**Product**
An unpowered lower-limb rehabilitation exoskeleton: a wearable frame in which an adult with paralysed legs and trunk stands and walks by arm strength and body weight.

**Who needs it**
Rehabilitation centres and clinics that order from our catalogue. They share one frame between patients, and a therapist refits it each time. Many have no technician.

**Goals**
- The user stands with both hands free, and walks on level floors without crutches.
- Steps of 200 mm.
- No battery or charging.
- One helper can bring the user in from a wheelchair, and the trunk support can't open while the user leans on it.

**Fit**
- Users 165 to 185 cm tall, up to 110 kg.
- Trunk depth 200 to 270 mm at the belt.
- The user's own shoes, up to 300 mm long and 115 mm wide.
- Refitted with ordinary hand keys; replaceable hardware to ISO or DIN sizes.

**Loads**
- 1,080 N on one foot.
- 400 N down or 200 N sideways at one hand.
- 400 N forward at each knee.
- 800 N backward at the pelvis.
- 300 N forward at the chest.
- Two million steps.

**Limits**
- Standing with feet together: no more than 800 mm wide, for clinic doors, and 1,000 mm long.
- Mass up to 40 kg, so that two people can load it into a van.
- Dry indoor use; the frame is wiped with mild disinfectant.

**Volume**
200 a year in this size. Processes and suppliers are open.

## Design

**Lifting a foot without bending a knee**

The user can't bend a knee or hold the trunk, and has no motor. Jointed leg braces with crutches would clear the floor, but crutches occupy both hands even in standing. I keep the legs straight and let the whole frame rock sideways: one skid stands, the other lifts, and the corset between them turns about the standing upright.

The rocking line decides whether this works. With the uprights 540 mm apart, the obvious place is under them, 270 mm from the middle. But with the centre of gravity about 1 m up, a 10° rock moves it only some 170 mm sideways, so the user would fall back every time. I put swivelling inner feet 148 mm from the middle. Now the weight passes over the line, and outriggers catch it just past 10°. The lift is 295 mm × sin 10° = 51 mm.

User and frame weigh about 1,420 N, so starting the rock takes 1,420 N × 0.148 m = 210 N m. Head and arms, 20 kg moved 0.3 m, give 59 N m, so the user must build up a sway. That has to be learnt.

The step comes from the toe swivels, ±20° about each upright: 540 × sin 20° = 185 mm past the standing foot. A 200 mm step, 100 mm behind to 100 mm ahead, needs only 10.7°. If the lifted skid turned with the corset, its ends, 443 mm from the middle, would swing 82 mm sideways. A rod between the skids makes a parallelogram and keeps them nearly parallel. One half turns on the other, so that the lifted skid can pitch.

**Standing still without hands**

A 110 kg user and the frame topple about one ankle with roughly 22 N m per degree. A free ankle fails. I put a rocker plate on two blocks of 95 Shore A TPU, 50 mm ahead of and behind the pin. At an estimated 1,470 N/mm each, they give 2 × 1,470 × 0.87 mm × 0.05 m = 128 N m per degree while both stay squeezed, up to 2.1°. Steel pegs end the travel at 6°.

Squeezing both blocks by 1.85 mm takes 2.7 kN each, far too much to insert the pin by hand. So each peg is an M14 × 1.5 screw jack. Backed off, it leaves 0.4 mm of room; 1½ turns from below then load the block.

The hips are softer, because the arms must move them. Moulded rubber buffers on a stud behind each upright give about 4 N m per degree. Two hips give 8, against 75 kg × 9.81 × 0.3 m × 0.0175 = 3.9 from the trunk. On one leg the margin is gone, and the hands on the grips help. With the grip 315 mm ahead of the hip, 146 N works the buffers to the 11.5° stop, and the leg's own weight adds to that. A grip set further back needs more.

Pads at the two toes give about 4.5 N m per degree at 12° and 3.8 at 18°, against an estimated 3.7 that pulls the rocked frame off centre. This is thin, and to be tested; stiffer pads are the remedy.

**Carrying the lifted side**

The lifted side hangs on the standing hip with about 200 N m, and I allow 250 N m in the longest step. A 25 mm pin has 1,525 mm³, so 164 MPa in S355. The two bushes, 23.1 mm between middles, take 10.8 kN each, or 26 MPa on 25 × 16.5 mm.

The upright telescopes for height. Its upper tube, 28 × 33 × 3.5 mm, has 2,270 mm³ left across an open height hole: 88 MPa at 200 N m. The lower half could be a tube with a welded foot, but that puts a weld where bending reverses at every step. I take a solid 20 × 25 mm bar of 42CrMo4 and turn its foot to 20 mm. If 190 N m fore and aft meets 250 N m sideways, 314 N m on 780 mm³ gives 403 MPa. This steel yields above 650 MPa; S355 wouldn't bear it.

The corset is a hoop of telescopic rectangular tubes. A 3 mm plate in each front mitre stops the lifted side from pushing the tubes out of square. The hangers clamp anywhere over 70 mm of its sides, so the therapist can set the trunk's weight over the hips.

**Holding the user, and letting the user in**

The hoop opens behind. A padded flap swings 104° on a shoulder screw and locks with a sprung 12 mm steel button. A hook-and-loop belt backs it up. Under load a plain button would bind, but only by friction: if the user leans with 200 N, it carries 100 N, and about 2 × 0.15 × 100 N = 30 N won't stop a finger. So the button has a groove under its head, (11.9 − 8.9) / 2 = 1.5 mm deep, and the hole in its fork has a lip. A load draws the flap back until the lip sits in the groove. The head then stands over about 11 mm² of the lip, where a finger's 100 N gives only 9 MPa, and the button stays up. A helper must first take the weight off and push the flap forward.

At the widest setting, half of the 800 N acts 117 mm outside the flap's sleeve: 47 N m, about 71 MPa in the end bar. Each knee's 400 N acts up to 160 mm from its 16 × 3 mm arm: 188 MPa, and more inside the bend. The 400 N on a grip in its foremost hole bends the 18 × 3.5 mm rail with 131 N m: 266 MPa. I put the grip's holes in the rail's inner side, where this load hardly stresses them.

**Two hundred frames**

Castings would need patterns for many shapes, and the sizes within one frame already vary by telescoping. I saw, laser-cut, bend and turn standard steel, and TIG-weld it in jigs. Hollow weldments get drain holes for the chrome baths. The knuckle, hip and socket seats are bored or reamed after welding, because welding distorts them. The dark parts are powder coated. Foam is contour-cut or die-cut and velour is cut flat, so only the hip buffers need a mould.

PTFE-lined bushes, shoulder screws, weld nuts, set screws, plugs and zips are bought. There are no cables or hoses.

Each skid is built first, with its knuckle and lower upright, and then the rod joins the two. Gaiters, knee clamps, upper uprights, corset, trunk supports, flap, grips and knee holders follow. For service, backing off the pegs lets the ankle pin out by hand, and a zip under the belly, chest and back cushions opens the way to the width screws.

**Against the brief**

Three changes due before release aren't in the model yet: a lifted skid that hangs level without the handle, stronger outrigger rods, and a lock that can't carry load half risen.

- *Width and length:* length met, 900 mm at most of 1,000. Width, 800 mm allowed, met at 708 mm, at 758 mm with the frame at its widest, and at 758 + 2 × 20 × cos 20° = 796 mm with the outriggers right out as well. Set 40 mm out, they would make it 833 mm, so each rod has a slot for its clamping screw that ends the travel at 20 mm. The slot is 1.5 mm deep: one turn frees the rod, but a screw backed off by more than 1½ turns lets it pass, so the stronger rods must get a deeper slot. A full rock carries the hip's outside 470 mm from the middle, so walking through a door needs smaller rocks or a helper.
- *Height:* met. The hip sets from 865 to 1,040 mm above the mats. Users' hips, at about 0.53 of their height, stand at 875 to 981 mm, plus the sole.
- *Trunk depth:* met, 172 to 302 mm between unloaded cushions for 200 to 270.
- *Shoes:* met, 335 mm long and 126 mm between rivet heads for 300 by 115.
- *Mass:* met on estimate. My working figure is 30 kg, but the parts add up to about 34.5 kg of the 40 allowed. The first frame must be weighed.
- *200 mm steps:* the swivel allows them; missed on floor clearance, which is also to be tested. I estimate only 7 mm under the lowest foot ahead, or 22 mm if the user levels the skid with the handle. A foot that catches can throw the user, so before release the skid must hang level without the handle. Whether resetting the hip buffers does it, or only a stiffer, heavier frame, has to be worked out.
- *Hands-free standing, walking without crutches:* to be tested with users, once a sway is worked out to give the missing 210 − 59 = 151 N m.
- *Loads:* the sections worked above stay below yield. With all 1,080 N on one cross bar, it reaches 293 MPa even with free ends. The chest's 300 N bends each raised post with 150 N × 0.34 m = 51 N m, 87 MPa; 200 N sideways on a grip bends the rail across its holes with 60 N m, 176 MPa. Closest is the outrigger: right out, 710 N give 344 MPa across its slot, 3% under yield before any impact, so its rod needs stronger steel. A proof test is still due.
- *Two million steps:* to be tested. The weak spots are the edges of the height holes, about 190 MPa, and of the key holes under the skid rail, about 278 MPa in the longest step. Their fatigue, and that of the upright's chromed foot at up to 403 MPa, has to be worked out first.
- *Entry and locking:* one-helper entry is to be tested, since the feet must be lifted over the rod, some 120 mm up. Locking is to be tested with a leaning load: by the sum above a hooked button can't be pressed, but one that hasn't risen fully before the user leans only binds, which misses the goal, so the lock must be changed to take no load until the button is up.
- *No battery; hand keys:* met.
- *Standard hardware:* met for nuts, bushes and most screws; to be confirmed for the flap's 12 mm shoulder screw, the grooved foot pins and the toes' thrust washers.
- *Disinfectant:* to be tested on chrome and powder coat.

design.py (build123d, millimetres) builds the pieces and their assembly, and ends with product, the parts list, where each made piece names the folder of its shop programs. Its other words: bodies: what moves as one, the first standing still; joins: how the copies of a body hold; joints: a tree, each at 0 in the pose drawn; stops: copies that meet at the end of a range; loops: pins that close a linkage; springs: their two ends; order: each copy with the way it comes from, and how far; show: about six seconds of the product at work; bends: pressed aside as the other moves; limbs: a latch, tab or flap that bends as part of its piece; carries: the load of its use; yearly: how many are made in a year; spec: the ratings, loads, sizes and flows of such a product; drives: what moves each axis. Part 1 of 3:

FILE: design.py
"""Dynamic parapodium, adult size: an unpowered frame in which a paralysed user stands, rocks and steps.

The user faces -x, with the left side at -y. Of each pair, copy 1 is the left and copy 2 the right.
"""

from math import asin, atan2, copysign, cos, degrees, hypot, radians, sin, sqrt, tan

from build123d import *


# Skeleton and stance
LEG_Y = 270
ANKLE_Z = 77
HIP_Z = 1048
STANCE = 2  # degrees that the left leg stands ahead, and the right one behind
HIP_AHEAD, HIP_BEHIND, ANKLE_SWING, SWIVEL = 10, 11.5, 6, 20  # degrees from plumb, and about the upright

# Stock: width, height, wall, corner radius; or diameter, wall
RAIL_TUBE = (40, 20, 1.5, 3)
LEG_BAR = (20, 25, 2)  # solid, with its long side across the frame
POST_TUBE, BAR_TUBE = (20, 20, 1.5, 3), (15, 35, 1.5, 3)
POST_SLEEVE, BAR_SLEEVE = (25, 25, 2, 3), (20, 40, 2, 3)  # 1 of play leaves room for the tubes' scatter, seam and coat
# The lifted side bends the standing upright with about 200 N m at every step: 88 MPa across an open height hole,
# and 190 at its edge. The tube is cold-drawn
LEG_SLEEVE = (28, 33, 3.5, 4)
PIPE_D, PIPE_WALL = 17.2, 2.3  # DN 10 pipe
ROD_D = 12
THICK, THIN, SHEET, SKIN, CLOTH = 6, 4, 2, 1.2, 1
EDGE = 0.5  # lead-in chamfer
SCREW_HOLE, SMALL_HOLE = 9, 6.6  # clear M8 and M6
NUT_HOLE = 10.5  # takes the collar of a DIN 929 M8 weld nut
DRAIN_D, VENT_D = 6, 3  # hollow weldments drain in the plating baths
PITCH, CORE = {6: 1, 8: 1.25, 10: 1.5, 14: 1.5}, {6: 5, 8: 6.8, 10: 8.5, 14: 12.5}  # ISO threads; M14 is fine
POST_HALF, POST_SLEEVE_HALF = POST_TUBE[0] / 2, POST_SLEEVE[0] / 2
SLEEVE_FORE, SLEEVE_SIDE = LEG_SLEEVE[0] / 2, LEG_SLEEVE[1] / 2

# Skid
SOLE_T, SHOE_T = 8, 4
INNER_FOOT_L, FOOT_W, INNER_FOOT_AT = 84, 24, 38  # feet and screws are placed along the bow's splayed ends
FOOT_PIN_Z, FOOT_PIN_D, FOOT_EAR, FOOT_SLEEVE_D, FOOT_SLEEVE_WALL = 29, 8, 9, 14, 2.8
FOOT_SLEEVE_L = INNER_FOOT_L - 2 * SHOE_T - 1
# A foot would go over centre at 22 degrees
FOOT_TILT, FOOT_STOP_W, FOOT_STOP_AT, FOOT_STOP_TOP = 13, 22, 31, 4  # degrees; width; from the sleeve's middle; under the pin
FOOT_STOP_DROP = (FOOT_PIN_Z - SOLE_T - SHOE_T - FOOT_STOP_W / 2 * sin(radians(FOOT_TILT))) / cos(radians(FOOT_TILT))
SKID_Z = FOOT_PIN_Z + (FOOT_SLEEVE_D + PIPE_D) / 2
BOW_X, BOW_Y, BOW_R, BOW_END, SPLAY = 330, 112, 50, 210, 20
RAIL_COPE, RAIL_DRAIN_X = 3, 365  # from the rail's sawn end to the bow's axis; from its middle
RAIL_HALF = BOW_X + (LEG_Y - BOW_Y) * tan(radians(SPLAY))
RAIL_TOP = SKID_Z + RAIL_TUBE[1] / 2
OUTRIGGER_L, OUTRIGGER_END, OUTRIGGER_SCREW_AT = 130, 255, 199
# The screw runs in a slot that ends the outrigger's travel. Right out, 710 N on the shoe bend the rod about the screw, 64 away: 344 MPa across the slot, just under yield
OUTRIGGER_IN, OUTRIGGER_OUT, OUTRIGGER_SLOT = 15, 20, (7, 1.5)  # travel each way; the slot's width and depth
PIPE_NUT_D, PIPE_NUT_H, PIPE_NUT_COPE = 14, 7, 6.6  # from the nut's sawn end to the pipe's axis
OUTER_FOOT_L, OUTER_FOOT_AT, OUTER_SHOE_T, OUTER_SOLE_T = 60, 243, 3, 6
# The outer feet stand clear, and land when the frame has rocked 10 degrees. That lifts the other skid 51. Under a user of 110 kg
# the frame bends: in a usual step of 200, the lowest foot clears by 27 behind, by 30 as it passes, and by 7 ahead, or 22 with the
# handle swung 3 degrees to level the skid. At 18 degrees of swivel it clears by 17 behind and, levelled, by 2 ahead, where it lands.
ROCK = 10  # the outriggers land just past this
# The shoe is let into the rod's underside, and slopes so that its sole lands flat: depth over the shoe's middle, and length
OUTRIGGER_FLAT, OUTRIGGER_FLAT_L = 4.5, 30
OUTRIGGER_SLOPE = degrees(asin(sin(radians(ROCK)) * cos(radians(SPLAY))))
CROSS_W, CROSS_XS, MIDDLE_BAR_X = 25, (-190, 80), -90  # under toe, heel and ball of the foot
TRAY_Z = SKID_Z + PIPE_D / 2
CROSS_Y = BOW_Y + sqrt((PIPE_D / 2) ** 2 - (PIPE_D / 2 - THICK) ** 2)
CROSS_L = LEG_Y - RAIL_TUBE[0] / 2 - CROSS_Y

# Foot platform
TRAY_Y, TRAY_W, TRAY_TOE, TOE_R = 171, 140, -225, 20
HEEL_X, HEEL_R, HEEL_H, HEEL_LEG = 60, 55, 40, 15
FLANGE_FROM, FLANGE_TO, FLANGE_H, FLANGE_R = -195, -15, 24, 2
TRAY_SLOT = (36, 6.6)  # sets the foot fore and aft
MAT_T = 3
WEBBING_T = 1.5
FOOT_STRAP_XS, FOOT_STRAP_W, FOOT_STRAP_R = (-110, -45), 38, 30  # over the ball and the instep
RIVET_Z, RIVET_HOLE, RIVET_EDGE = 16, 4.2, 10
FOOT_STRAP_H, FOOT_STRAP_FOLD, FOOT_HOOK_L = 60, 6.5, 60  # over the rivets; between the two legs at the eye
STRAP_EYE, STRAP_SLOT, STRAP_SLOT_Z = (52, 40, 1.5), (43, 4), 21

# Pivots turn in wrapped bronze bushes with a PTFE lining (ISO 3547), in H7 seats
PIVOT_D, PIVOT_PLAY, PIVOT_GAP = 18, 0.05, RAIL_TUBE[0]
ANKLE_BUSH, HIP_BUSH = (PIVOT_D, 20, 12, 26), (25, 28, 16.5, 35)  # bore, outside, length, flange
TOE_BUSH, TOE_WASHER = (20, 23, 15), (20, 10, 1.5)  # bore, outside, length; outside, bore, thickness
PIVOT_OD, PIVOT_L = 28, 37.6
HIP_SLEEVE_D, HIP_SLEEVE_L = 36, 36.6
PIN_TAP, STUD_PIN_TAP = 16, 11  # depth of thread in the pins' ends

# Ankle
CHEEK, CHEEK_T = [(-120, 41), (52, 41), (60, 58), (100, 58), (100, 94), (55, 106), (-66, 106), (-120, 56)], 3
NOSE_L, NOSE_SETBACK = 61, 7
STAY_PLATE_X, STAY_PLATE_H = 94, 38
ANKLE_PIN_HEAD = (26, 3)
ANKLE_PIN_L = PIVOT_GAP + 2 * CHEEK_T - 0.2  # the screw draws the cheeks in by less than the knuckle's end play
ROCKER_L, ROCKER_W, ROCKER_T = 134, 34, 6
ROCKER_Z = ANKLE_Z + PIVOT_OD / 2
# Every step is taken on one ankle, and a user of 110 kg topples with 22 N m a degree. Buffers of 95 Shore A polyurethane
# (1470 N/mm, squeezed 1.85) give that ankle 128 N m a degree up to 270 N m, and half of that beyond.
# The longest step asks 190 N m; the pegs stop the rocker at 520, and 31% squeeze.
ANKLE_BUFFER_X, ANKLE_BUFFER_D, ANKLE_BUFFER_BORE, ANKLE_BUFFER_L = 50, 34, 9.6, 23  # free length
SEAT_L, SEAT_T = 34, 8
# Each peg is a screw jack. Backed off, it leaves washer and buffer on the seat, 0.4 under the rocker, and the ankle pin goes in and out by hand.
# It goes in from above, on thread lock. A key from below screws it up until it has lifted the washer by 1 1/2 turns; later it takes up the buffer's set
PEG_D, PEG_THREAD, PEG_THREAD_L, PEG_HOLE = 10, 14, 14, 15
PEG_KEY_HOLE = 8  # only the key passes the rail's underside, which every step stretches
PEG_LIFT = 1.5 * PITCH[PEG_THREAD]
PEG_KEY, PEG_PILOT = (6.1, 7), (6.2, 9)  # across and deep, for a 6 mm hexagon key
BUFFER_WASHER = (ANKLE_BUFFER_D, PEG_D + 0.3, 5)
PEG_SHOULDER_Z = RAIL_TOP + SEAT_T + PEG_LIFT
PEG_L = ANKLE_Z + PIVOT_OD / 2 / cos(radians(ANKLE_SWING)) - (ANKLE_BUFFER_X + PEG_D / 2) * tan(radians(ANKLE_SWING)) - PEG_SHOULDER_Z

# Toe swivel: the upright stands on a thrust washer on the socket's floor, and the lifted skid hangs on a second one under it
SOCKET_Z, SOCKET_D, SOCKET_L, SOCKET_FLOOR, TOE_BUSH_Z = ROCKER_Z + ROCKER_T, 32, 59, 4, 6.5
TOE_SCREW, TOE_LIFT_WASHER, TOE_END_PLAY = (8, 10), (15, 8.1, 1.5), 0.3  # ISO 7379 shoulder screw, M6
TOE_SCREW_HOLE, TOE_SCREW_TAP, TOE_WAY_D = 8.5, 13, 15.5  # the screw goes in from below, through pivot sleeve and rocker
SPIGOT_D, SPIGOT_L = TOE_WAY_D - 0.2, TOE_SCREW[1] - TOE_WASHER[2] - SOCKET_FLOOR - TOE_LIFT_WASHER[2] - TOE_END_PLAY
# Two greased pads of 95 Shore A polyurethane press on the bar's wide faces, and centre each toe with 27 N m at 12 degrees and 34 at 18.
# The two toes hold a user of 110 kg, who pulls the rocked frame off centre with 3.7 N m a degree
TOE_CAGE, TOE_CAGE_L, TOE_BUFFER = (45, 35, 2, 3), 36, (11, 26, 35)  # the pads are drawn free: squeezed 0.5, and 33% at the stops
TOE_CAGE_MOUTH, STOP_PLAY = 24.5, 0.3  # the bushes pass between the stops; degrees
TOE_CAGE_Z = SOCKET_Z + SOCKET_L
TOE_STOP_Z = TOE_CAGE_Z + TOE_CAGE_L
RIB_STEP = [(TOE_CAGE[0] / 2, SOCKET_L + TOE_CAGE_L), (TOE_CAGE[0] / 2, SOCKET_L), (SOCKET_D / 2, SOCKET_L)]
RIB = [(20, 0), (60, 0), (60, 3), (28, 30), (28, 85), (25, SOCKET_L + TOE_CAGE_L), *RIB_STEP, (SOCKET_D / 2, 4)]  # from the socket's foot
GAITER_Z, GAITER_H, GAITER_R = 110, 148, 2
GAITER_BASE, GAITER_NECK = (104, 58, 13), (21.8, 26.8, 2)  # length, width, corner; the neck hugs the upright

# Stabilising rod
STAY_Z, STAY_D, STAY_JOURNAL, STAY_THREAD = 76, 14, (9.95, 19), 16
TIE_X = 200
SWIVEL_W, SWIVEL_H, SWIVEL_BORE_Z, SWIVEL_TAP = 20, 36, 9, 15
EYE_D, EYE_H, EYE_BORE, EYE_SHOULDER = 22, 15.8, 10.05, 16  # for an ISO 7379 screw, 10 x 16
TIE_D, TIE_WALL, TIE_L, TIE_COPE, TIE_VENT_AT = 15, 2, 205, 8.6, 20
TIE_CORE_D, TIE_CORE_L, CORE_GROOVE, CORE_GROOVE_AT = 10.5, 170, (5.6, 3.4), 6
COLLAR_D, COLLAR_L, COLLAR_SCREWS = 24, 30, (8, 22)
TWIST_D, TWIST_L, TWIST_PLAY = 20, 45, 0.1  # the core turns in the right half, so that the lifted skid can pitch
TWIST_PIN_D, TWIST_PIN_X, TWIST_PIN_AT = 3, 4.5, 9
SWIVEL_TOP = STAY_Z - SWIVEL_BORE_Z + SWIVEL_H
TIE_Z = SWIVEL_TOP + EYE_SHOULDER / 2

# Upright and handle
LOWER_Z, LOWER_TOP = SOCKET_Z + SOCKET_FLOOR + TOE_WASHER[2], 900
JOURNAL_L, JOURNAL_R, JOURNAL_RISE = 54, 8, 5.5  # an arc leads from the journal out past the bar's corners
LOWER_BORE = (12, 140)  # it lightens the bar's top, and leaves 95% of its strength
UPPER_Z, UPPER_COPE = 750, 12.5
UPPER_OUT = LEG_BAR[1] / 2 + LEG_SLEEVE[2]  # the tube's outer face: both of its screws hold the bar against that wall
HEIGHT_HOLE_Z, HEIGHT_HOLE_D, HEIGHT_PITCH, HEIGHT_HOLES = 998, 10.2, 25, 8
HEIGHT_SCREW_Z = HEIGHT_HOLE_Z - 5 * HEIGHT_PITCH  # in the last hole, 100 of the bar are still in the sleeve
UPRIGHT_SCREW_Z = 765
GUSSET = [(-SLEEVE_FORE, -171), (-SLEEVE_FORE, 18), (-62, 18), (-62, 10), (-37.5, -12), (-37.5, -143)]  # from the hip axis
HANDLE_D, HANDLE_REACH, HANDLE_TAIL = 18, 410, 12
HANDLE_WALL = 3.5
HANDLE_Y = LEG_Y + 12
HANDLE_Z = HIP_Z + HIP_SLEEVE_D / 2 + HANDLE_D / 2
# In the rail's inner side, where the grip's downward load doesn't stress it, for the dog of an ISO 4028 M8 screw
GRIP_HOLE_D, GRIP_HOLE_FROM, GRIP_PITCH, GRIP_HOLES = 5.6, 20, 25, 13
GRIP_D, GRIP_X, GRIP_RISE, GRIP_TIP, GRIP_BEND, GRIP_R, GRIP_TURN = 16, -315, 105, 72, 55, 35, 20
GRIP_WALL, GRIP_SLEEVE_D, GRIP_SLEEVE_L, GRIP_SEAT = 1.5, 30, 30, 12
CLAMP_PLAY = 0.3

# Hip buffer stack
STUD_X, STUD_DROP, LUG_DROP = 36, 22, 157  # from the hip axis
LUG_L, LUG_W, LUG_T, LUG_HOLE = 40, 25, 8, 12
STUD_L, STUD_WIRE, STUD_THREAD = 176, 7.5, 88
STUD_HEAD_D, STUD_HEAD_L, STUD_SEAT, STUD_PIN_D = 20, 39.4, 8, 12
CUP_D, CUP_H, CUP_RIM, CUP_BACK_D, CUP_BORE, CUP_LIP_R = 33, 7, 3, 23, 9.5, 2
HIP_BUFFER_D, HIP_BUFFER_END_D, HIP_BUFFER_CONE, HIP_BUFFER_BORE = 30, 23, 5, 21  # 80 Shore A; it bulges into its bore
CUP_GAP, PRELOAD = 10, 2.5  # between the rims of a pair of washers; squeeze of each buffer
SPACER_D, SPACER_WALL, SPACER_L = 13, 1.5, 13  # inside each buffer: it ends the swing with the rims 3 apart
STACK_HALF = LUG_T / 2 + 2 * CUP_H + CUP_GAP

# Hanger: three screws draw its two plates onto the corset's side
HANGER_T = 8
HANGER_Y = LEG_Y - PIVOT_GAP / 2 - HANGER_T
HANGER_PLATE = [(-36, 31), (-29, -31), (20, -36), (52, -36), (52, 0), (36, 31)]  # from the hip axis
HANGER_CLAMP = [(-36, 31), (-28, -31), (13, -31), (35, 14), (35, 31)]
HANGER_SCREWS = [(-27, 23.5), (27, 23.5), (-20, -23.5)]  # the upper two bear the lifted side
LINK, LINK_T = [(-19, 19), (-19, -15), (33, -37), (49, -37), (49, 19)], 3
# Diameter, foot, bevel and root radius. The feet are welded from behind and dressed flush.
# The lifted side hangs on the standing hip with up to 250 N m in the longest step: 165 MPa in its pin, and 26 MPa on its bushes
HIP_PIN, STUD_PIN = (HIP_BUSH[0], 40, 7, 2), (STUD_PIN_D, 16, 3, 0)
FOOT_PLAY = 0.1
POST_SOCKET_L = 40

# Corset and back flap
SIDE_Y = HANGER_Y - BAR_SLEEVE[0] / 2
FRONT_X, FLAP_X = -137, 123
FRONT_SLEEVE_L, FRONT_SCREWS = 164, (110, 148)  # from the corner
SIDE_SLEEVE_L, SIDE_SCREWS = 225, (191, 213)
CORNER_PLATE_T = 3  # welded into the mitre, so that the lifted side's moment can't lozenge the tubes
FRONT_BAR_L, SIDE_BAR_L = 380, 215
FORK_X, FORK_L, FORK_W, FORK_H, FORK_INNER = 93, 45, 30, 45, 14
FORK_GAP, FORK_THROAT, FORK_WALL, FORK_R = 35.6, 107.5, 11.5, 6.5  # the outer wall stops the open flap
HINGE_D, HINGE_PLAY = 12, 0.05  # ISO 7379 screw, 12 x 45
KNUCKLE_D, KNUCKLE_H, END_BAR_COPE = 22, BAR_TUBE[1], 8.6
END_BAR_L, FLAP_SLEEVE_L, FLAP_SCREWS = 195, 280, (-120, -85, 85, 120)
BACK_PLATE = (240, 130)  # it spreads the flap's load over the pelvis
BACK_PLATE_HOLES = (32, (50, 84, 4, 2))  # diameter, and their grid
LOCK_L, LOCK_W, LOCK_H, LOCK_INNER, LOCK_UNDER, LOCK_WALL = 58, 35, 55, 15, 24, 15  # the lock's fork
LOCK_RAMP_X, LOCK_MOUTH = 10, (29.5, 22.5)  # over and under the middle
LOCK_HOLE, LOCK_HOLE_X = 20, -3  # a finger follows the button down it, and the flap may be 3 wider or narrower
LOCK_LIP, LOCK_POCKET = 3, 24  # the lip at the hole's foot; over it the hole is wider, and takes the button's head under load
LOCK_BORE, LOCK_FLOOR, LOCK_GUIDE_L = 12, 2.5, 26
LOCK_PIN_D, LOCK_PIN_Y, LOCK_PIN_Z = 3, 5.5, 22.5  # it crosses the button's waist, and ends its travel both ways
BUTTON_D, BUTTON_WAIST, BUTTON_OUT, BUTTON_TRAVEL, BUTTON_LEAD = 11.9, 7.6, 7.5, 8, 1
HOOK_D, HOOK_HEAD = 8.9, 3.3  # across the groove that the lip enters; height of the head over it
SPRING_OD, SPRING_WIRE, SPRING_COILS, SPRING_FREE, SPRING_L = 10, 0.8, 4, 19, 15.5
BUTTON_Z = LOCK_FLOOR + SPRING_L
BELT_X, BELT_W, BELT_L, BELT_TAP = -23, 25, 400, 11  # from the flap's corner; done up, it laps itself by 190

# Side supports and chest support
POST_Y = SIDE_Y - BAR_SLEEVE[0] / 2 - THICK - POST_SLEEVE_HALF
POST_Z, POST_L = 832, 443
SIDE_PLATE_W, SIDE_PLATE_H, SIDE_PLATE_Z = 130, 130, 1165
SIDE_PLATE_HOLES = (40, (72, 56, 2, 2))  # diameter, and their grid
CHEST_X, CHEST_Z, CHEST_ARM_END, ARM_R = -135, 1258, 30, 30
CHEST_ARM_WALL, CHEST_TUBE_L, CHEST_SCREWS = 2, 220, (-80, 80)

# Upholstery is cut flat and sewn; the seam allowances lie inside and aren't drawn
# Cushions: length, height, depth, outer corner radius, and from the bar's axis to the user
BELLY = (296, 114, 112, 44, 39)
CHEST = (260, 112, 80, 28, 40)
BACK = (320, 184, 112, 36, 44)
CUSHION_R, CUSHION_OPENING = 26, (30, 56)  # the corners toward the user
ZIP_W, ZIP_T, ZIP_GAP = 24, 0.6, 8
FOAM_GRIP, FOAM_SLIT = 2, 5  # by which a slot is narrower than its bar; for the back plate
# Channels run through the foam on the side away from the user: length, width, and their middles
BELLY_CHANNELS, CHEST_CHANNELS = (82, 40, [(-39, 0)]), (72, 14, [(-23, 0)])
BACK_CHANNELS, SIDE_CHANNELS = (70, 38, [(-37, -40), (-37, 40)]), (60, 22, [(50, 4)])
SIDE_W, SIDE_T, SIDE_R, SIDE_Z, SIDE_TOP = 190, 50, 20, 1082, 1305
SIDE_PAD_Y = POST_Y - 1
SEAM = 0.5
HIP_PAD = [(0, 87), (-92, 87), (-92, -100), (-40, -166), (88, -166), (88, 87), (SEAM, 87)]  # from the hip axis
HIP_PAD_R, HIP_PAD_FOAM = (12, 90, 45, 55, 12), 10
SHIELD_W, SHIELD_T, SHIELD_Z, SHIELD_TAB, SHIELD_L, SHIELD_SLOPE, SHIELD_R = 184, 5, 1138, 28, 92, 55, 72
BACK_STRAP_W, BACK_STRAP_T, BACK_STRAP_X, BACK_STRAP_Z, BACK_STRAP_TAB = 74, 3, 75, 1230, 75
# The strap is straight and is sewn on level. Open, it droops from three folds: slant of each, its angle, and the straight after it
BACK_STRAP_FOLDS, BACK_STRAP_R = [(35, 41, 32), (0, -84, 32), (-35, 33, 565)], 12
STRAP_BAND_W, STRAP_BAND_L = 38, 520
TAPE_W, TAPE_L = 50, 130

# Knee holder
KNEE_Z, KNEE_Y, KNEE_ARM_X, KNEE_ARM_TAIL, KNEE_ARM_END = 430, 158, -73, 152, 62
KNEE_CLAMP_L, KNEE_ARM_D, ARM_SLEEVE_W, ARM_SLEEVE_L = 42, 16, 22, 40
KNEE_ARM_WALL = 3
KNEE_ARM_Y = LEG_Y + SLEEVE_SIDE + ARM_SLEEVE_W / 2
KNEE_W, KNEE_DEPTH, KNEE_R, KNEE_H, KNEE_FOAM = 136, 124, 46, 160, 10  # over the shell
SHELL_T, SHELL_H, SHELL_DEPTH = SHEET, 90, 68
KNEE_STRAP_W, KNEE_STRAP_FROM, KNEE_STRAP_TO, KNEE_STRAP_R = 100, 85, 156, 30
KNEE_TAPE, KNEE_TAPE_FROM = (70, 90), 48
LOOP_W, LOOP_TOP, LOOP_BOTTOM, LOOP_TAB = 50, 50, -80, 16

BLUE, NAVY, BLACK = "#3f86c6 fabric", "#2f6296 fabric", "black fabric"
X, Y, Z = Vector(1, 0, 0), Vector(0, 1, 0), Vector(0, 0, 1)
BASE = (Align.CENTER, Align.CENTER, Align.MIN)
TOP = (Align.CENTER, Align.CENTER, Align.MAX)


# Sketches that several pieces share
def tube_section(width, height, wall, radius):
    with BuildSketch() as section:
        RectangleRounded(width, height, radius)
        RectangleRounded(width - 2 * wall, height - 2 * wall, radius - wall, mode=Mode.SUBTRACT)
    return section.sketch


def ring(outer, inner):
    with BuildSketch() as section:
        Circle(outer / 2)
        Circle(inner / 2, mode=Mode.SUBTRACT)
    return section.sketch


def outline(corners, radius):
    with BuildSketch() as plate:
        with BuildLine():
            FilletPolyline(*corners, radius=radius, close=True)
        make_face()
    return plate.sketch


def band(corners, radii, thickness):
    """The edge of a strip that follows these corners, with these radii on its centre line."""
    with BuildSketch() as strip:
        with BuildLine():
            FilletPolyline(*corners, radius=radii)
        trace(line_width=thickness)
    return strip.sketch


def half_section(corners):
    """The section of a turned piece, from (radius, height) corners."""
    with BuildSketch(Plane.XZ) as section:
        Polygon(*corners, align=None)
    return section.sketch


def bush_section(outer, bore, length):
    r, b = outer / 2, bore / 2
    return half_section([(b + EDGE, 0), (r - EDGE, 0), (r, EDGE), (r, length - EDGE), (r - EDGE, length), (b + EDGE, length), (b, length - EDGE), (b, EDGE)])


def blind_hole(size, depth, top):
    """The section of a hole tapped down from top: the drill goes three pitches deeper, and ends in its point."""
    core, floor = CORE[size] / 2, top - depth - 3 * PITCH[size]
    return half_section([(0, top), (size / 2, top), (size / 2, top - depth), (core, top - depth), (core, floor), (0, floor - 0.6 * core)])


# Skid
def splayed(along, end):
    """A point on the rear (1) or front (-1) end of the bow, from the middle of its straight."""
    return Vector(end * (BOW_X + along * sin(radians(SPLAY))), along * cos(radians(SPLAY)), 0)


def make_skid_rail():
    lean, half = tan(radians(SPLAY)) * RAIL_TUBE[0], RAIL_HALF - RAIL_COPE / cos(radians(SPLAY))
    with BuildPart() as rail:
        extrude(Plane.YZ * tube_section(*RAIL_TUBE), amount=half + lean, both=True)
        with BuildSketch():
            Polygon((-half + lean, -RAIL_TUBE[0]), (half - lean, -RAIL_TUBE[0]), (half + lean, RAIL_TUBE[0]), (-half - lean, RAIL_TUBE[0]), align=None)
        extrude(amount=RAIL_TUBE[1], both=True, mode=Mode.INTERSECT)
        for end in (-1, 1):
            with Locations(Plane((end * RAIL_HALF, 0, 0), z_dir=splayed(1, end) - splayed(0, end))):
                Cylinder(PIPE_D / 2, 2 * RAIL_TUBE[0], mode=Mode.SUBTRACT)
        with GridLocations(2 * RAIL_DRAIN_X, 0, 2, 1):
            Cylinder(DRAIN_D / 2, RAIL_TUBE[1], align=TOP, mode=Mode.SUBTRACT)
        with GridLocations(2 * ANKLE_BUFFER_X, 0, 2, 1):
            Cylinder(PEG_HOLE / 2, RAIL_TUBE[1], align=BASE, mode=Mode.SUBTRACT)
            Cylinder(PEG_KEY_HOLE / 2, RAIL_TUBE[1], align=TOP, mode=Mode.SUBTRACT)
    return rail.part


def make_skid_bow():
    with BuildPart() as bow:
        with BuildLine() as path:
            FilletPolyline(splayed(BOW_END, -1), splayed(0, -1), splayed(0, 1), splayed(BOW_END, 1), radius=BOW_R)
        sweep(Plane(path.line @ 0, z_dir=path.line % 0) * ring(PIPE_D, PIPE_D - 2 * PIPE_WALL), path.line)
        with Locations(*[splayed(OUTRIGGER_SCREW_AT, end) for end in (-1, 1)]):
            Cylinder(SMALL_HOLE / 2, PIPE_D, align=BASE, mode=Mode.SUBTRACT)
    return bow.part


def make_cross_bar():
    with BuildPart() as bar:
        with BuildSketch():
            Rectangle(CROSS_W, CROSS_L, align=(Align.CENTER, Align.MIN))
            with Locations((0, TRAY_Y - CROSS_Y)):
                Circle(3, mode=Mode.SUBTRACT)  # M6
        extrude(amount=THICK)
    return bar.part


def make_middle_bar():
    with BuildPart() as bar:  # it ends on the inner cheek
        Box(CROSS_W, CROSS_L - CHEEK_T, THICK, align=(Align.CENTER, Align.MIN, Align.MIN))
    return bar.part


def make_foot_sleeve():
    with BuildPart() as sleeve:
        extrude(ring(FOOT_SLEEVE_D, FOOT_SLEEVE_D - 2 * FOOT_SLEEVE_WALL), amount=FOOT_SLEEVE_L / 2, both=True)
    return sleeve.part


def make_foot_stop():
    with BuildPart() as stop:  # a saddle, built about the foot's pin
        with BuildSketch():
            with Locations((0, -FOOT_STOP_TOP)):
                Rectangle(FOOT_STOP_W, FOOT_STOP_DROP - FOOT_STOP_TOP, align=(Align.CENTER, Align.MAX))
            Circle(FOOT_SLEEVE_D / 2, mode=Mode.SUBTRACT)
        extrude(amount=THIN)
    return stop.part


def inner_shoe_path():
    ear, floor = (INNER_FOOT_L - SHOE_T) / 2, SOLE_T + SHOE_T / 2 - FOOT_PIN_Z
    return [(-ear, FOOT_EAR), (-ear, floor), (ear, floor), (ear, FOOT_EAR)], [1.5 * SHOE_T] * 2, SHOE_T


def make_inner_shoe():
    with BuildPart() as shoe:  # it swivels on its pin, and stays flat on the floor while the frame rocks
        extrude(band(*inner_shoe_path()), amount=FOOT_W, dir=Z)
        fillet(shoe.edges().filter_by(Axis.X).group_by(Axis.Y)[-1], FOOT_EAR - 2)
        with Locations((0, 0, FOOT_W / 2)):
            Cylinder(FOOT_PIN_D / 2 + 0.1, 2 * INNER_FOOT_L, rotation=(0, 90, 0), mode=Mode.SUBTRACT)
    return shoe.part


def make_inner_sole():
    with BuildPart() as sole:
        with BuildSketch():
            RectangleRounded(INNER_FOOT_L - 2 * SHOE_T, FOOT_W, 4)
        extrude(amount=SOLE_T)
    return sole.part


def outrigger_flat():
    """The plane of the shoe's seat: x runs outward along it, and z points away from the rod."""
    slope = radians(OUTRIGGER_SLOPE)
    middle = (OUTRIGGER_FLAT - ROD_D / 2, 0, OUTRIGGER_L - OUTRIGGER_END + OUTER_FOOT_AT)
    return Plane(middle, x_dir=(sin(slope), 0, cos(slope)), z_dir=(-cos(slope), 0, sin(slope)))


def make_outrigger():
    with BuildPart() as rod:
        Cylinder(ROD_D / 2, OUTRIGGER_L, align=BASE)
        chamfer(rod.edges().filter_by(GeomType.CIRCLE), EDGE)
        with Locations(outrigger_flat()):
            Box(OUTRIGGER_FLAT_L, 2 * ROD_D, ROD_D, align=BASE, mode=Mode.SUBTRACT)
        with BuildSketch(Plane.XY.offset(OUTRIGGER_L - OUTRIGGER_END + OUTRIGGER_SCREW_AT - OUTRIGGER_OUT - 3)):
            Rectangle(ROD_D, OUTRIGGER_SLOT[0], align=(Align.MIN, Align.CENTER))
            Circle(ROD_D / 2 - OUTRIGGER_SLOT[1], mode=Mode.SUBTRACT)  # a round floor, since the rods stand turned 3 degrees either way
        extrude(amount=OUTRIGGER_IN + OUTRIGGER_OUT + 6, mode=Mode.SUBTRACT)
    return rod.part


def make_pipe_nut():
    with BuildPart() as nut:  # a saddle, built about its pipe, which runs along x
        with Locations((0, 0, PIPE_NUT_COPE)):
            Cylinder(PIPE_NUT_D / 2, PIPE_NUT_H, align=BASE)
        Cylinder(PIPE_D / 2, 2 * PIPE_NUT_D, rotation=(0, 90, 0), mode=Mode.SUBTRACT)
        Cylinder(3, PIPE_D, align=BASE, mode=Mode.SUBTRACT)  # M6
    return nut.part


def outer_foot(thickness):
    with BuildPart() as layer:
        with BuildSketch():
            RectangleRounded(OUTER_FOOT_L, FOOT_W, 8)
        extrude(amount=thickness)
    return layer.part


def make_outer_shoe():
    return outer_foot(OUTER_SHOE_T)


def make_outer_sole():
    return outer_foot(OUTER_SOLE_T)


def make_cheek():
    with BuildPart() as cheek:
        with BuildSketch():
            add(outline([(x, z - ANKLE_Z) for x, z in CHEEK], 4))
            Circle(PIVOT_D / 2, mode=Mode.SUBTRACT)
        extrude(amount=CHEEK_T)
    return cheek.part


def make_nose_plate():
    with BuildPart() as plate:
        Box(NOSE_L, PIVOT_GAP, SHEET, align=(Align.MIN, Align.CENTER, Align.MIN))
    return plate.part


def make_stay_plate():
    with BuildPart() as plate:
        with BuildSketch():
            Rectangle(PIVOT_GAP, STAY_PLATE_H, align=(Align.CENTER, Align.MIN))
            with Locations((0, STAY_Z - RAIL_TOP)):
                Circle(STAY_D / 2 + 0.1, mode=Mode.SUBTRACT)
        extrude(amount=THICK)
    return plate.part


def stay_profile():
    shoulder = TIE_X - SWIVEL_W / 2 - STAY_PLATE_X
    journal, tip = shoulder + STAY_JOURNAL[1], shoulder + STAY_JOURNAL[1] + STAY_THREAD
    r = STAY_JOURNAL[0] / 2
    return [(3.2, tip), (4, tip - 0.8), (4, journal), (r - EDGE, journal), (r, journal - EDGE), (r, shoulder), (STAY_D / 2, shoulder), (STAY_D / 2, 0)]


def make_stay():
    profile = stay_profile()  # ends in M8
    with BuildPart() as stay:
        revolve(half_section([(0, profile[0][1]), *profile, (0, 0)]), Axis.Z)
    return stay.part


def make_buffer_seat():
    with BuildPart() as seat:  # it spreads a buffer's force to the rail's webs
        with BuildSketch():
            Rectangle(SEAT_L, PIVOT_GAP)
            Circle(PEG_THREAD / 2, mode=Mode.SUBTRACT)  # M14 x 1.5
        extrude(amount=SEAT_T)
    return seat.part


def peg_profile():
    peg, screw = PEG_D / 2, PEG_THREAD / 2
    return [(peg - EDGE, PEG_L), (peg, PEG_L - 2 * EDGE), (peg, 0), (screw - EDGE, 0), (screw, -EDGE), (screw, 1 - PEG_THREAD_L), (screw - 1, -PEG_THREAD_L)]


def make_buffer_peg():
    pilot, floor = PEG_PILOT[0] / 2, PEG_PILOT[1] - PEG_THREAD_L
    with BuildPart() as peg:  # built about its shoulder; M14 x 1.5 under it
        revolve(half_section([(0, PEG_L), *peg_profile(), (pilot, -PEG_THREAD_L), (pilot, floor), (0, floor + 0.6 * pilot)]), Axis.Z)
        extrude(key_socket(PEG_KEY[0], -PEG_THREAD_L), amount=PEG_KEY[1], mode=Mode.SUBTRACT)
    return peg.part


def make_buffer_washer():
    return make_washer(*BUFFER_WASHER)


def make_ankle_buffer():
    with BuildPart() as buffer:
        extrude(ring(ANKLE_BUFFER_D, ANKLE_BUFFER_BORE), amount=ANKLE_BUFFER_L)
    return buffer.part


def ankle_pin_profile():
    r, head = (PIVOT_D - PIVOT_PLAY) / 2, ANKLE_PIN_HEAD[0] / 2
    return [(r - 1, ANKLE_PIN_L), (r, ANKLE_PIN_L - 1), (r, 0), (head, 0), (head, -ANKLE_PIN_HEAD[1])]


def make_ankle_pin():
    with BuildPart() as pin:
        revolve(half_section([(0, ANKLE_PIN_L), *ankle_pin_profile(), (0, -ANKLE_PIN_HEAD[1])]), Axis.Z)
        revolve(blind_hole(8, PIN_TAP, ANKLE_PIN_L), Axis.Z, mode=Mode.SUBTRACT)  # M8
    return pin.part


# Foot platform
def tray_floor(half_width, heel_radius, toe):
    with BuildSketch() as floor:
        with BuildLine():
            FilletPolyline((FLANGE_TO + 10, half_width), (toe, half_width), (toe, -half_width), (FLANGE_TO + 10, -half_width), radius=TOE_R)
            for side in (-1, 1):
                Line((FLANGE_TO + 10, side * half_width), (HEEL_X, side * heel_radius))
            ThreePointArc((HEEL_X, heel_radius), (HEEL_X + heel_radius, 0), (HEEL_X, -heel_radius))
        make_face()
    return floor.sketch


def make_foot_tray():
    side, flat = (TRAY_W - SHEET) / 2, TRAY_W / 2 - SHEET - FLANGE_R
    channel = band([(-side, FLANGE_H), (-side, SHEET / 2), (side, SHEET / 2), (side, FLANGE_H)], FLANGE_R + SHEET / 2, SHEET)
    with BuildPart() as tray:
        extrude(Plane.YZ.offset(FLANGE_FROM) * channel, amount=FLANGE_TO - FLANGE_FROM, dir=X)
        fillet(tray.edges().filter_by(Axis.Y).group_by(Axis.Z)[-1], 8)
        extrude(tray_floor(flat - SHEET, HEEL_R + 4, TRAY_TOE), amount=SHEET, dir=Z)
        with BuildSketch():
            with Locations(*[(x, 0) for x in CROSS_XS]):
                SlotOverall(*TRAY_SLOT)
        extrude(amount=SHEET, mode=Mode.SUBTRACT)
        with Locations(*[(x, 0, RIVET_Z) for x in FOOT_STRAP_XS]):
            Cylinder(RIVET_HOLE / 2, 2 * TRAY_W, rotation=(90, 0, 0), mode=Mode.SUBTRACT)
    return tray.part


def heel_cup_path():
    r = HEEL_R - SHEET / 2
    return [(-HEEL_LEG, r), (r - 3, r), (r - 3, -r), (-HEEL_LEG, -r)], [r - 3] * 2, SHEET


def make_heel_cup():
    with BuildPart() as cup:
        extrude(band(*heel_cup_path()), amount=HEEL_H, dir=Z)
    return cup.part


def make_foot_mat():
    with BuildPart() as mat:
        with BuildSketch():
            add(tray_floor(TRAY_W / 2 - 8, HEEL_R - 7, TRAY_TOE + 2))
            with Locations(*[(x, 0) for x in CROSS_XS]):
                SlotOverall(TRAY_SLOT[0] + 5, 12, mode=Mode.SUBTRACT)
        extrude(amount=MAT_T, dir=Z)
    return mat.part


def foot_strap_path():
    """From the outer flange over the foot, through the eye, and back onto itself."""
    side, eye = TRAY_W / 2 - SHEET - WEBBING_T / 2, SHEET + STRAP_EYE[2] / 2 - TRAY_W / 2
    down, up, lap = eye + FOOT_STRAP_FOLD / 2, eye - FOOT_STRAP_FOLD / 2, FOOT_STRAP_H + 2 * WEBBING_T
    fold = STRAP_SLOT_Z + (STRAP_SLOT[1] - WEBBING_T) / 2
    corners = [(side, -RIVET_EDGE), (side, FOOT_STRAP_H), (down, FOOT_STRAP_H), (down, fold), (up, fold), (up, lap), (FOOT_HOOK_L / 2 + 2, lap)]
    return corners, [FOOT_STRAP_R, FOOT_STRAP_R, 1.5 * WEBBING_T, 1.5 * WEBBING_T, FOOT_STRAP_R + 2 * WEBBING_T], WEBBING_T


def make_foot_strap():
    corners, radii, thickness = foot_strap_path()
    with BuildPart() as strap:  # webbing with a loop face, so that the hook tape at its end holds anywhere on it
        extrude(band(corners, radii, thickness), amount=FOOT_STRAP_W, dir=Z)
        with Locations((corners[0][0], 0, FOOT_STRAP_W / 2)):
            Cylinder(RIVET_HOLE / 2, 2 * thickness, rotation=(0, 90, 0), mode=Mode.SUBTRACT)
    return strap.part


def tape(length, width, thickness):
    with BuildPart() as patch:
        Box(length, width, thickness, align=BASE)
    return patch.part


def make_foot_hook_tape():
    return tape(FOOT_HOOK_L, FOOT_STRAP_W, WEBBING_T)


def make_strap_eye():
    with BuildPart() as eye:  # its lower edge stands in the tray's bend, so that it can't turn on its rivet
        with BuildSketch():
            with Locations((0, SHEET + FLANGE_R - RIVET_Z)):
                RectangleRounded(*STRAP_EYE[:2], 4, align=(Align.CENTER, Align.MIN))
            with Locations((0, STRAP_SLOT_Z)):
                SlotOverall(*STRAP_SLOT, mode=Mode.SUBTRACT)
            Circle(RIVET_HOLE / 2, mode=Mode.SUBTRACT)
        extrude(amount=STRAP_EYE[2])
    return eye.part


# Ankle knuckle
def make_pivot_sleeve():
    with BuildPart() as sleeve:
        revolve(bush_section(PIVOT_OD, ANKLE_BUSH[1], PIVOT_L), Axis.Z)
        with Locations(Plane((0, 0, PIVOT_L / 2), z_dir=Y)):
            Cylinder(TOE_WAY_D / 2, 2 * PIVOT_OD, mode=Mode.SUBTRACT)
    return sleeve.part


def make_rocker():
    with BuildPart() as rocker:
        with BuildSketch():
            SlotOverall(ROCKER_L, ROCKER_W)
            Circle(TOE_WAY_D / 2, mode=Mode.SUBTRACT)
        extrude(amount=ROCKER_T)
    return rocker.part


def spigot_profile():
    r = SPIGOT_D / 2
    return [(r - EDGE, -SPIGOT_L), (r, EDGE - SPIGOT_L), (r, 0), (SOCKET_D / 2, 0)]


def make_socket():
    seat, hole = TOE_BUSH[1] / 2, TOE_SCREW_HOLE / 2
    drilled = seat - 0.15  # the lower bush stands on the step that the boring leaves
    bore = [(seat + EDGE, SOCKET_L), (seat, SOCKET_L - EDGE), (seat, TOE_BUSH_Z), (drilled, TOE_BUSH_Z), (drilled, SOCKET_FLOOR), (hole, SOCKET_FLOOR), (hole, -SPIGOT_L)]
    with BuildPart() as socket:  # a cup with a flat floor; its spigot centres it on the rocker
        revolve(half_section([*spigot_profile(), (SOCKET_D / 2, SOCKET_L), *bore]), Axis.Z)
    return socket.part


def make_rib():
    with BuildPart() as rib:  # it braces the rocker, and backs the toe's cage
        with BuildSketch():
            Polygon(*RIB, align=None)
        extrude(amount=THICK, dir=Z)
    return rib.part


def make_toe_cage():
    with BuildPart() as cage:
        extrude(tube_section(*TOE_CAGE), amount=TOE_CAGE_L)
    return cage.part


def make_toe_buffer():
    with BuildPart() as pad:
        Box(*TOE_BUFFER, align=BASE)
    return pad.part


def make_toe_stop():
    """A lid over one pad, built about the upright. The bar's wide face meets one of its flanks, and that ends the swivel."""
    turn, face = radians(SWIVEL + STOP_PLAY), LEG_BAR[0] / 2
    nose, back, side = TOE_CAGE_MOUTH / 2, TOE_CAGE[0] / 2, TOE_CAGE[1] / 2
    half = [(nose, (nose * cos(turn) - face) / sin(turn)), ((face + side * sin(turn)) / cos(turn), side), (back, side)]
    with BuildPart() as stop:
        with BuildSketch() as plate:
            Polygon(*[(x, -y) for x, y in half], *half[::-1], align=None)
            fillet(plate.vertices().group_by(Axis.X)[-1], TOE_CAGE[3])
        extrude(amount=THICK, dir=Z)
    return stop.part


# Leg
def journal_profile():
    """The last corner ends an arc, and gives its radius."""
    r, run = (TOE_BUSH[0] - PIVOT_PLAY) / 2, sqrt(JOURNAL_R ** 2 - (JOURNAL_R - JOURNAL_RISE) ** 2)
    return [(r - 1, 0), (r, 1), (r, JOURNAL_L), (r + JOURNAL_RISE, JOURNAL_L + run, JOURNAL_R)]


def make_lower_upright():
    length, (*journal, (rim, run_out, radius)) = LOWER_TOP - LOWER_Z, journal_profile()
    with BuildPart() as upright:  # one bar with no weld: the step's bending reverses in its foot
        with BuildSketch():
            RectangleRounded(*LEG_BAR)
        extrude(amount=length)
        with BuildSketch(Plane.XZ):
            with BuildLine():
                Polyline((rim, run_out), (rim, length), (0, length), (0, 0), *journal)
                RadiusArc(journal[-1], (rim, run_out), radius)
            make_face()
        revolve(axis=Axis.Z, mode=Mode.INTERSECT)
        revolve(Rot(180, 0, 0) * blind_hole(6, TOE_SCREW_TAP, 0), Axis.Z, mode=Mode.SUBTRACT)  # M6
        bore, floor = LOWER_BORE[0] / 2, length - LOWER_BORE[1]
        revolve(half_section([(0, length), (bore, length), (bore, floor), (0, floor - 0.6 * bore)]), Axis.Z, mode=Mode.SUBTRACT)
        with Locations(Plane((0, 0, HEIGHT_SCREW_Z - LOWER_Z), z_dir=Y)):
            Cylinder(5, 2 * LEG_BAR[1], mode=Mode.SUBTRACT)  # M10
    return upright.part


def make_upper_upright():
    with BuildPart() as upright:
        extrude(tube_section(*LEG_SLEEVE), amount=HIP_Z - UPPER_COPE - UPPER_Z)
        with Locations((0, 0, HIP_Z - UPPER_Z)):
            Cylinder(HIP_SLEEVE_D / 2, 2 * LEG_SLEEVE[1], rotation=(90, 0, 0), mode=Mode.SUBTRACT)
        with Locations(*[Plane((0, SLEEVE_SIDE, HEIGHT_HOLE_Z - UPPER_Z - k * HEIGHT_PITCH), z_dir=Y) for k in range(HEIGHT_HOLES)]):
            CounterSinkHole(HEIGHT_HOLE_D / 2, HEIGHT_HOLE_D / 2 + EDGE, SLEEVE_SIDE, 90)
        with Locations(Plane((0, 0, UPRIGHT_SCREW_Z - UPPER_Z), z_dir=-Y)):
            Cylinder(NUT_HOLE / 2, LEG_SLEEVE[1], align=BASE, mode=Mode.SUBTRACT)
    return upright.part


def make_hip_sleeve():
    with BuildPart() as sleeve:
        revolve(bush_section(HIP_SLEEVE_D, HIP_BUSH[1], HIP_SLEEVE_L), Axis.Z)
    return sleeve.part


def make_gusset():
    with BuildPart() as gusset:
        with BuildSketch():
            Polygon(*GUSSET, align=None)
            Circle(HIP_SLEEVE_D / 2, mode=Mode.SUBTRACT)
        extrude(amount=THICK, dir=Z)
    return gusset.part


def make_lug():
    with BuildPart() as lug:
        with BuildSketch():
            with Locations((SLEEVE_FORE - STUD_X, 0)):
                Rectangle(LUG_L, LUG_W, align=(Align.MIN, Align.CENTER))
            Circle(LUG_HOLE / 2, mode=Mode.SUBTRACT)
        extrude(amount=LUG_T)
        fillet(lug.edges().filter_by(Axis.Z).group_by(Axis.X)[-1], 4)
    return lug.part


def make_handle_rail():
    with BuildPart() as rail:
        extrude(ring(HANDLE_D, HANDLE_D - 2 * HANDLE_WALL), amount=HANDLE_REACH + HANDLE_TAIL)
        with Locations(*[Plane((0, 0, GRIP_HOLE_FROM + k * GRIP_PITCH), z_dir=X) for k in range(GRIP_HOLES)]):
            Cylinder(GRIP_HOLE_D / 2, HANDLE_D, align=BASE, mode=Mode.SUBTRACT)
    return rail.part


def grip_tip():
    return Vector(GRIP_TIP * sin(radians(GRIP_BEND)), 0, GRIP_RISE + GRIP_TIP * cos(radians(GRIP_BEND)))


def make_grip():
    with BuildPart() as grip:
        with BuildLine() as path:
            FilletPolyline((0, 0, 0), (0, 0, GRIP_RISE), grip_tip(), radius=GRIP_R)
        sweep(ring(GRIP_D, GRIP_D - 2 * GRIP_WALL), path.line)
    return grip.part


def make_grip_sleeve():
    with BuildPart() as sleeve:
        revolve(bush_section(GRIP_SLEEVE_D, HANDLE_D + CLAMP_PLAY, GRIP_SLEEVE_L), Axis.Z)
        with Locations(Plane((GRIP_SEAT, 0, GRIP_SLEEVE_L / 2), z_dir=X)):
            Cylinder(GRIP_D / 2, GRIP_SLEEVE_D, align=BASE, mode=Mode.SUBTRACT)
        with Locations(Plane((0, 0, GRIP_SLEEVE_L / 2), z_dir=Y)):
            Cylinder(4, GRIP_SLEEVE_D, align=BASE, mode=Mode.SUBTRACT)  # M8
    return sleeve.part


def gaiter_corners(height, length, width, corner):
    """Round one end of the gaiter, from its seam."""
    x, y = length / 2, width / 2
    half = [(x, y - corner), (x - corner, y), (corner - x, y), (-x, y - corner)]
    return [Vector(turn * a, turn * b, height) for turn in (1, -1) for a, b in half]


def gaiter_facets(inset):
    """The planes of its eight facets, from the rear one on; z is outward."""
    base, neck = gaiter_corners(0, *GAITER_BASE), gaiter_corners(GAITER_H, *GAITER_NECK)
    return [Plane(base[k], x_dir=base[k] - base[k - 1], z_dir=(base[k] - base[k - 1]).cross(neck[k] - base[k])).offset(-inset) for k in range(8)]


def gaiter_form(inset):
    with BuildPart() as form:
        Box(2 * GAITER_BASE[0], 2 * GAITER_BASE[1], GAITER_H, align=BASE)
        for facet in gaiter_facets(inset):
            split(bisect_by=facet, keep=Keep.BOTTOM)
        fillet(form.edges().group_by(Axis.Z)[1], GAITER_R - inset)
    return form.part


def make_gaiter():
    outer, inner = gaiter_form(0), gaiter_form(CLOTH)
    with BuildPart() as gaiter:  # one flat panel, closed by a seam at the rear
        add(outer)
        add(inner, mode=Mode.SUBTRACT)
        Box(GAITER_BASE[0], SEAM, GAITER_H, align=(Align.MIN, Align.CENTER, Align.MIN), mode=Mode.SUBTRACT)
    return gaiter.part


# Hip buffer stack
def make_stud():
    with BuildPart() as stud:
        Cylinder(STUD_WIRE / 2, STUD_L, align=BASE)
        with Locations((0, 0, STUD_L)):
            Cylinder(4, STUD_THREAD, align=TOP)  # M8, rolled
    return stud.part


def make_stud_head():
    with BuildPart() as head:
        revolve(bush_section(STUD_HEAD_D, STUD_PIN_D, STUD_HEAD_L), Axis.Z)
        with Locations(Plane((STUD_SEAT, 0, STUD_HEAD_L / 2), z_dir=X)):
            Cylinder(STUD_WIRE / 2, STUD_HEAD_D, align=BASE, mode=Mode.SUBTRACT)
    return head.part


def make_dished_washer():
    floor = CUP_H - HIP_BUFFER_CONE
    with BuildPart() as washer:
        revolve(half_section([(CUP_BORE / 2, 0), (CUP_BACK_D / 2, 0), (CUP_D / 2, CUP_H - CUP_RIM), (CUP_D / 2, CUP_H), (HIP_BUFFER_D / 2, CUP_H), (HIP_BUFFER_END_D / 2, floor), (CUP_BORE / 2, floor)]), Axis.Z)
        fillet(washer.edges().filter_by(GeomType.CIRCLE).group_by(Axis.Z)[-1].sort_by(SortBy.RADIUS)[0], CUP_LIP_R)
    return washer.part


def make_buffer_spacer():
    with BuildPart() as spacer:
        extrude(ring(SPACER_D, SPACER_D - 2 * SPACER_WALL), amount=SPACER_L)
    return spacer.part


def make_hip_buffer():
    waist = (CUP_GAP + PRELOAD) / 2  # drawn at its free height
    end, bore = waist + HIP_BUFFER_CONE, HIP_BUFFER_BORE / 2
    with BuildPart() as buffer:
        revolve(half_section([(bore, -end), (HIP_BUFFER_END_D / 2, -end), (HIP_BUFFER_D / 2, -waist), (HIP_BUFFER_D / 2, waist), (HIP_BUFFER_END_D / 2, end), (bore, end)]), Axis.Z)
    return buffer.part


# Hanger
def make_hanger_clamp():
    with BuildPart() as plate:
        with BuildSketch():
            add(outline(HANGER_CLAMP, 6))
            with Locations(*HANGER_SCREWS):
                Circle(SMALL_HOLE / 2, mode=Mode.SUBTRACT)
        extrude(amount=THICK, dir=Z)
    return plate.part


def pierced_plate(corners, radius, at_hip, at_stud):
    with BuildSketch() as plate:
        add(outline(corners, radius))
        Circle(at_hip / 2, mode=Mode.SUBTRACT)
        with Locations((STUD_X, -STUD_DROP)):
            Circle(at_stud / 2, mode=Mode.SUBTRACT)
    return plate.sketch

def make_hanger_plate():
    with BuildPart() as plate:
        extrude(pierced_plate(HANGER_PLATE, 6, HIP_PIN[1], STUD_PIN[1]), amount=HANGER_T, dir=Z)
        with Locations(*HANGER_SCREWS):
            Cylinder(3, HANGER_T, align=BASE, mode=Mode.SUBTRACT)  # M6
    return plate.part


def make_link_plate():
    with BuildPart() as plate:
        extrude(pierced_plate(LINK, 10, SCREW_HOLE, SMALL_HOLE), amount=LINK_T, dir=Z)
    return plate.part


def hanger_pin_section(diameter, foot, bevel, root):
    r, t = (diameter - PIVOT_PLAY) / 2, (foot - FOOT_PLAY) / 2
    with BuildSketch(Plane.XZ) as section:
        Polygon((0, -HANGER_T), (t - bevel, -HANGER_T), (t, bevel - HANGER_T), (t, 0), (r, 0), (r, PIVOT_GAP - EDGE), (r - EDGE, PIVOT_GAP), (0, PIVOT_GAP), align=None)
        if root:
            fillet(section.vertices().sort_by_distance((r, 0, 0))[0], root)
    return section.sketch


def make_hip_pin():
    with BuildPart() as pin:
        revolve(hanger_pin_section(*HIP_PIN), Axis.Z)
        revolve(blind_hole(8, PIN_TAP, PIVOT_GAP), Axis.Z, mode=Mode.SUBTRACT)  # M8
    return pin.part


def make_stud_pin():
    with BuildPart() as pin:
        revolve(hanger_pin_section(*STUD_PIN), Axis.Z)
        revolve(blind_hole(6, STUD_PIN_TAP, PIVOT_GAP), Axis.Z, mode=Mode.SUBTRACT)  # M6
    return pin.part


def clamp_sleeve(tube, length):
    with BuildPart() as sleeve:
        extrude(tube_section(*tube), amount=length / 2, both=True)
        with Locations(Plane.YZ):
            Cylinder(NUT_HOLE / 2, tube[0], align=BASE, mode=Mode.SUBTRACT)
    return sleeve.part


def make_post_socket():
    return clamp_sleeve(POST_SLEEVE, POST_SOCKET_L)


# Corset
def mitred_sleeve(length, screws, ways):
    """One leg of a corner: the corner plate's middle plane passes through the origin, and +x is the inside of the corner."""
    with BuildPart() as sleeve:
        extrude(Plane.XY.offset(-BAR_SLEEVE[0]) * tube_section(*BAR_SLEEVE), amount=length + BAR_SLEEVE[0])
        split(bisect_by=Plane((0, 0, 0), z_dir=Z - X).offset(CORNER_PLATE_T / 2))
        with Locations(*[Plane((0, 0, along), z_dir=way) for along in screws for way in ways]):
            Cylinder(NUT_HOLE / 2, BAR_SLEEVE[1], align=BASE, mode=Mode.SUBTRACT)
    return sleeve.part


def make_corner_front_sleeve():
    return mitred_sleeve(FRONT_SLEEVE_L, FRONT_SCREWS, [Y])


def make_corner_side_sleeve():
    return mitred_sleeve(SIDE_SLEEVE_L, SIDE_SCREWS, [Y, -Y])  # the upper holes stay open, and show that the bar is in


def make_corner_plate():
    with BuildPart() as plate:
        with BuildSketch():
            with Locations((CORNER_PLATE_T / 2, 0)):
                RectangleRounded(BAR_SLEEVE[0] * sqrt(2), BAR_SLEEVE[1], BAR_SLEEVE[3])
                Circle(DRAIN_D / 2, mode=Mode.SUBTRACT)
        extrude(amount=CORNER_PLATE_T)
    return plate.part


def make_front_bar():
    with BuildPart() as bar:
        extrude(tube_section(*BAR_TUBE), amount=FRONT_BAR_L / 2, both=True)
    return bar.part


def make_side_bar():
    with BuildPart() as bar:
        extrude(tube_section(*BAR_TUBE), amount=SIDE_BAR_L)
    return bar.part


def fork(length, width, height, inner, under, wall, mouth=None):
    """Built about the flap's corner: x rearward, y outward. The slot is open to the rear and the inside."""
    front, throat, ear = FORK_X - FLAP_X, FORK_THROAT - FLAP_X, FORK_GAP / 2
    with BuildPart() as block:
        with Locations((front, -inner, -under)):
            Box(length, width, height, align=Align.MIN)
        with BuildSketch(Plane.XZ.offset(-wall)):
            with Locations((throat, 0)):
                RectangleRounded(length, FORK_GAP, FORK_R, align=(Align.MIN, Align.CENTER))
            if mouth:  # the upper ramp presses the button in, and the lower one lifts a flap that sags
                Polygon((LOCK_RAMP_X, -ear), (front + length, -mouth[1]), (front + length, mouth[0]), (LOCK_RAMP_X, ear), align=None)
        extrude(amount=width, mode=Mode.SUBTRACT)
    return block.part


def make_hinge_fork():
    body = fork(FORK_L, FORK_W, FORK_H, FORK_INNER, FORK_H / 2, FORK_WALL)
    with BuildPart() as block:
        add(body)
        Cylinder(HINGE_D / 2, FORK_H, mode=Mode.SUBTRACT)
    return block.part


def make_lock_fork():
    body = fork(LOCK_L, LOCK_W, LOCK_H, LOCK_INNER, LOCK_UNDER, LOCK_WALL, LOCK_MOUTH)
    with BuildPart() as block:
        add(body)
        with Locations((LOCK_HOLE_X, 0, LOCK_H - LOCK_UNDER)):
            CounterSinkHole(LOCK_POCKET / 2, LOCK_POCKET / 2 + 1, LOCK_H - LOCK_UNDER - FORK_GAP / 2 - LOCK_LIP, 90)
            Hole(LOCK_HOLE / 2, LOCK_H / 2)
        seat = Plane((BELT_X, 0, 0), z_dir=Y)
        revolve(seat * blind_hole(6, BELT_TAP, LOCK_W - LOCK_INNER), Axis(seat.origin, Y), mode=Mode.SUBTRACT)
    return block.part


def make_flap_sleeve():
    with BuildPart() as sleeve:
        extrude(tube_section(*BAR_SLEEVE), amount=FLAP_SLEEVE_L / 2, both=True)
        with Locations(*[Plane((0, 0, along), z_dir=-Y) for along in FLAP_SCREWS]):
            Cylinder(NUT_HOLE / 2, BAR_SLEEVE[1], align=BASE, mode=Mode.SUBTRACT)
    return sleeve.part


def pad_plate(width, height, radius, holes):
    """A plate that is sunk in a cushion's foam."""
    with BuildPart() as plate:
        with BuildSketch():
            RectangleRounded(width, height, radius)
            with GridLocations(*holes[1]):
                Circle(holes[0] / 2, mode=Mode.SUBTRACT)
        extrude(amount=SKIN)
    return plate.part


def make_back_plate():
    return pad_plate(*BACK_PLATE, 40, BACK_PLATE_HOLES)


def make_end_bar():
    with BuildPart() as bar:
        extrude(Plane.XY.offset(END_BAR_COPE) * tube_section(*BAR_TUBE), amount=END_BAR_L)
        Cylinder(KNUCKLE_D / 2, 2 * KNUCKLE_H, rotation=(90, 0, 0), mode=Mode.SUBTRACT)
    return bar.part


def make_flap_knuckle():
    with BuildPart() as knuckle:
        revolve(bush_section(KNUCKLE_D, HINGE_D + HINGE_PLAY, KNUCKLE_H), Axis.Z)
    return knuckle.part


def make_lock_barrel():
    with BuildPart() as barrel:
        Cylinder(KNUCKLE_D / 2, KNUCKLE_H, align=BASE)
        with Locations((0, 0, KNUCKLE_H)):
            Hole(LOCK_BORE / 2, LOCK_GUIDE_L)
            Hole(LOCK_BORE / 2 - 0.15, KNUCKLE_H - LOCK_FLOOR)
        chamfer([edge for level in (0, -1) for edge in barrel.edges().filter_by(GeomType.CIRCLE).group_by(Axis.Z)[level]], EDGE)
        Hole(VENT_D / 2)
        with Locations(Plane((0, LOCK_PIN_Y, LOCK_PIN_Z), z_dir=X)):
            Cylinder(LOCK_PIN_D / 2, KNUCKLE_D, mode=Mode.SUBTRACT)
    return barrel.part


def button_waist():
    """From and to, over the spring's seat."""
    start = LOCK_PIN_Z - LOCK_PIN_D / 2 - BUTTON_Z
    return start, start + LOCK_PIN_D + BUTTON_TRAVEL


def make_lock_button():
    """A steel bolt with a red end, sunk in the fork's ear. While the user leans on the flap, its head hooks over the fork's lip: a helper takes the load off first."""
    with BuildPart() as button:
        Cylinder(BUTTON_D / 2, KNUCKLE_H + BUTTON_OUT - BUTTON_Z, align=BASE)
        chamfer(button.edges().sort_by(Axis.Z)[-1], BUTTON_LEAD)
        chamfer(button.edges().sort_by(Axis.Z)[0], EDGE)
        start, end = button_waist()
        extrude(Plane.XY.offset(start) * ring(2 * BUTTON_D, BUTTON_WAIST), amount=end - start, mode=Mode.SUBTRACT)
        extrude(Plane.XY.offset(KNUCKLE_H - 0.2 - BUTTON_Z) * ring(2 * BUTTON_D, HOOK_D), amount=BUTTON_OUT + 0.2 - HOOK_HEAD, mode=Mode.SUBTRACT)
    return button.part


def make_lock_spring():
    with BuildPart() as spring:
        extrude(ring(SPRING_OD, SPRING_OD - 2 * SPRING_WIRE), amount=SPRING_L)
    return spring.part


def make_safety_belt():
    with BuildPart() as belt:  # webbing with hooks on one face and loops on the other, that wraps the flap's end bar; it hangs undone
        with BuildSketch():
            with Locations((0, BELT_W / 2)):
                RectangleRounded(BELT_W, BELT_L, 5, align=(Align.CENTER, Align.MAX))
            Circle(SMALL_HOLE / 2, mode=Mode.SUBTRACT)
        extrude(amount=WEBBING_T)
    return belt.part


# Side supports and chest support
def make_post():
    with BuildPart() as post:
        extrude(tube_section(*POST_TUBE), amount=POST_L)
        with Locations((0, 0, CHEST_Z - POST_Z)):
            Cylinder(ROD_D / 2 + 0.1, 2 * POST_TUBE[0], rotation=(0, 90, 0), mode=Mode.SUBTRACT)
    return post.part


def make_side_plate():
    return pad_plate(SIDE_PLATE_W, SIDE_PLATE_H, 20, SIDE_PLATE_HOLES)


def bent_arm(diameter, wall, fore, across):
    """A tube bent at a right angle, built about its corner."""
    with BuildPart() as arm:
        with BuildLine() as path:
            FilletPolyline((fore, 0), (0, 0), (0, across), radius=ARM_R)
        sweep(Plane.YZ.offset(fore) * ring(diameter, diameter - 2 * wall), path.line)
    return arm.part


def make_chest_arm():
    return bent_arm(ROD_D, CHEST_ARM_WALL, POST_HALF + 2 - CHEST_X, POST_Y - CHEST_ARM_END)
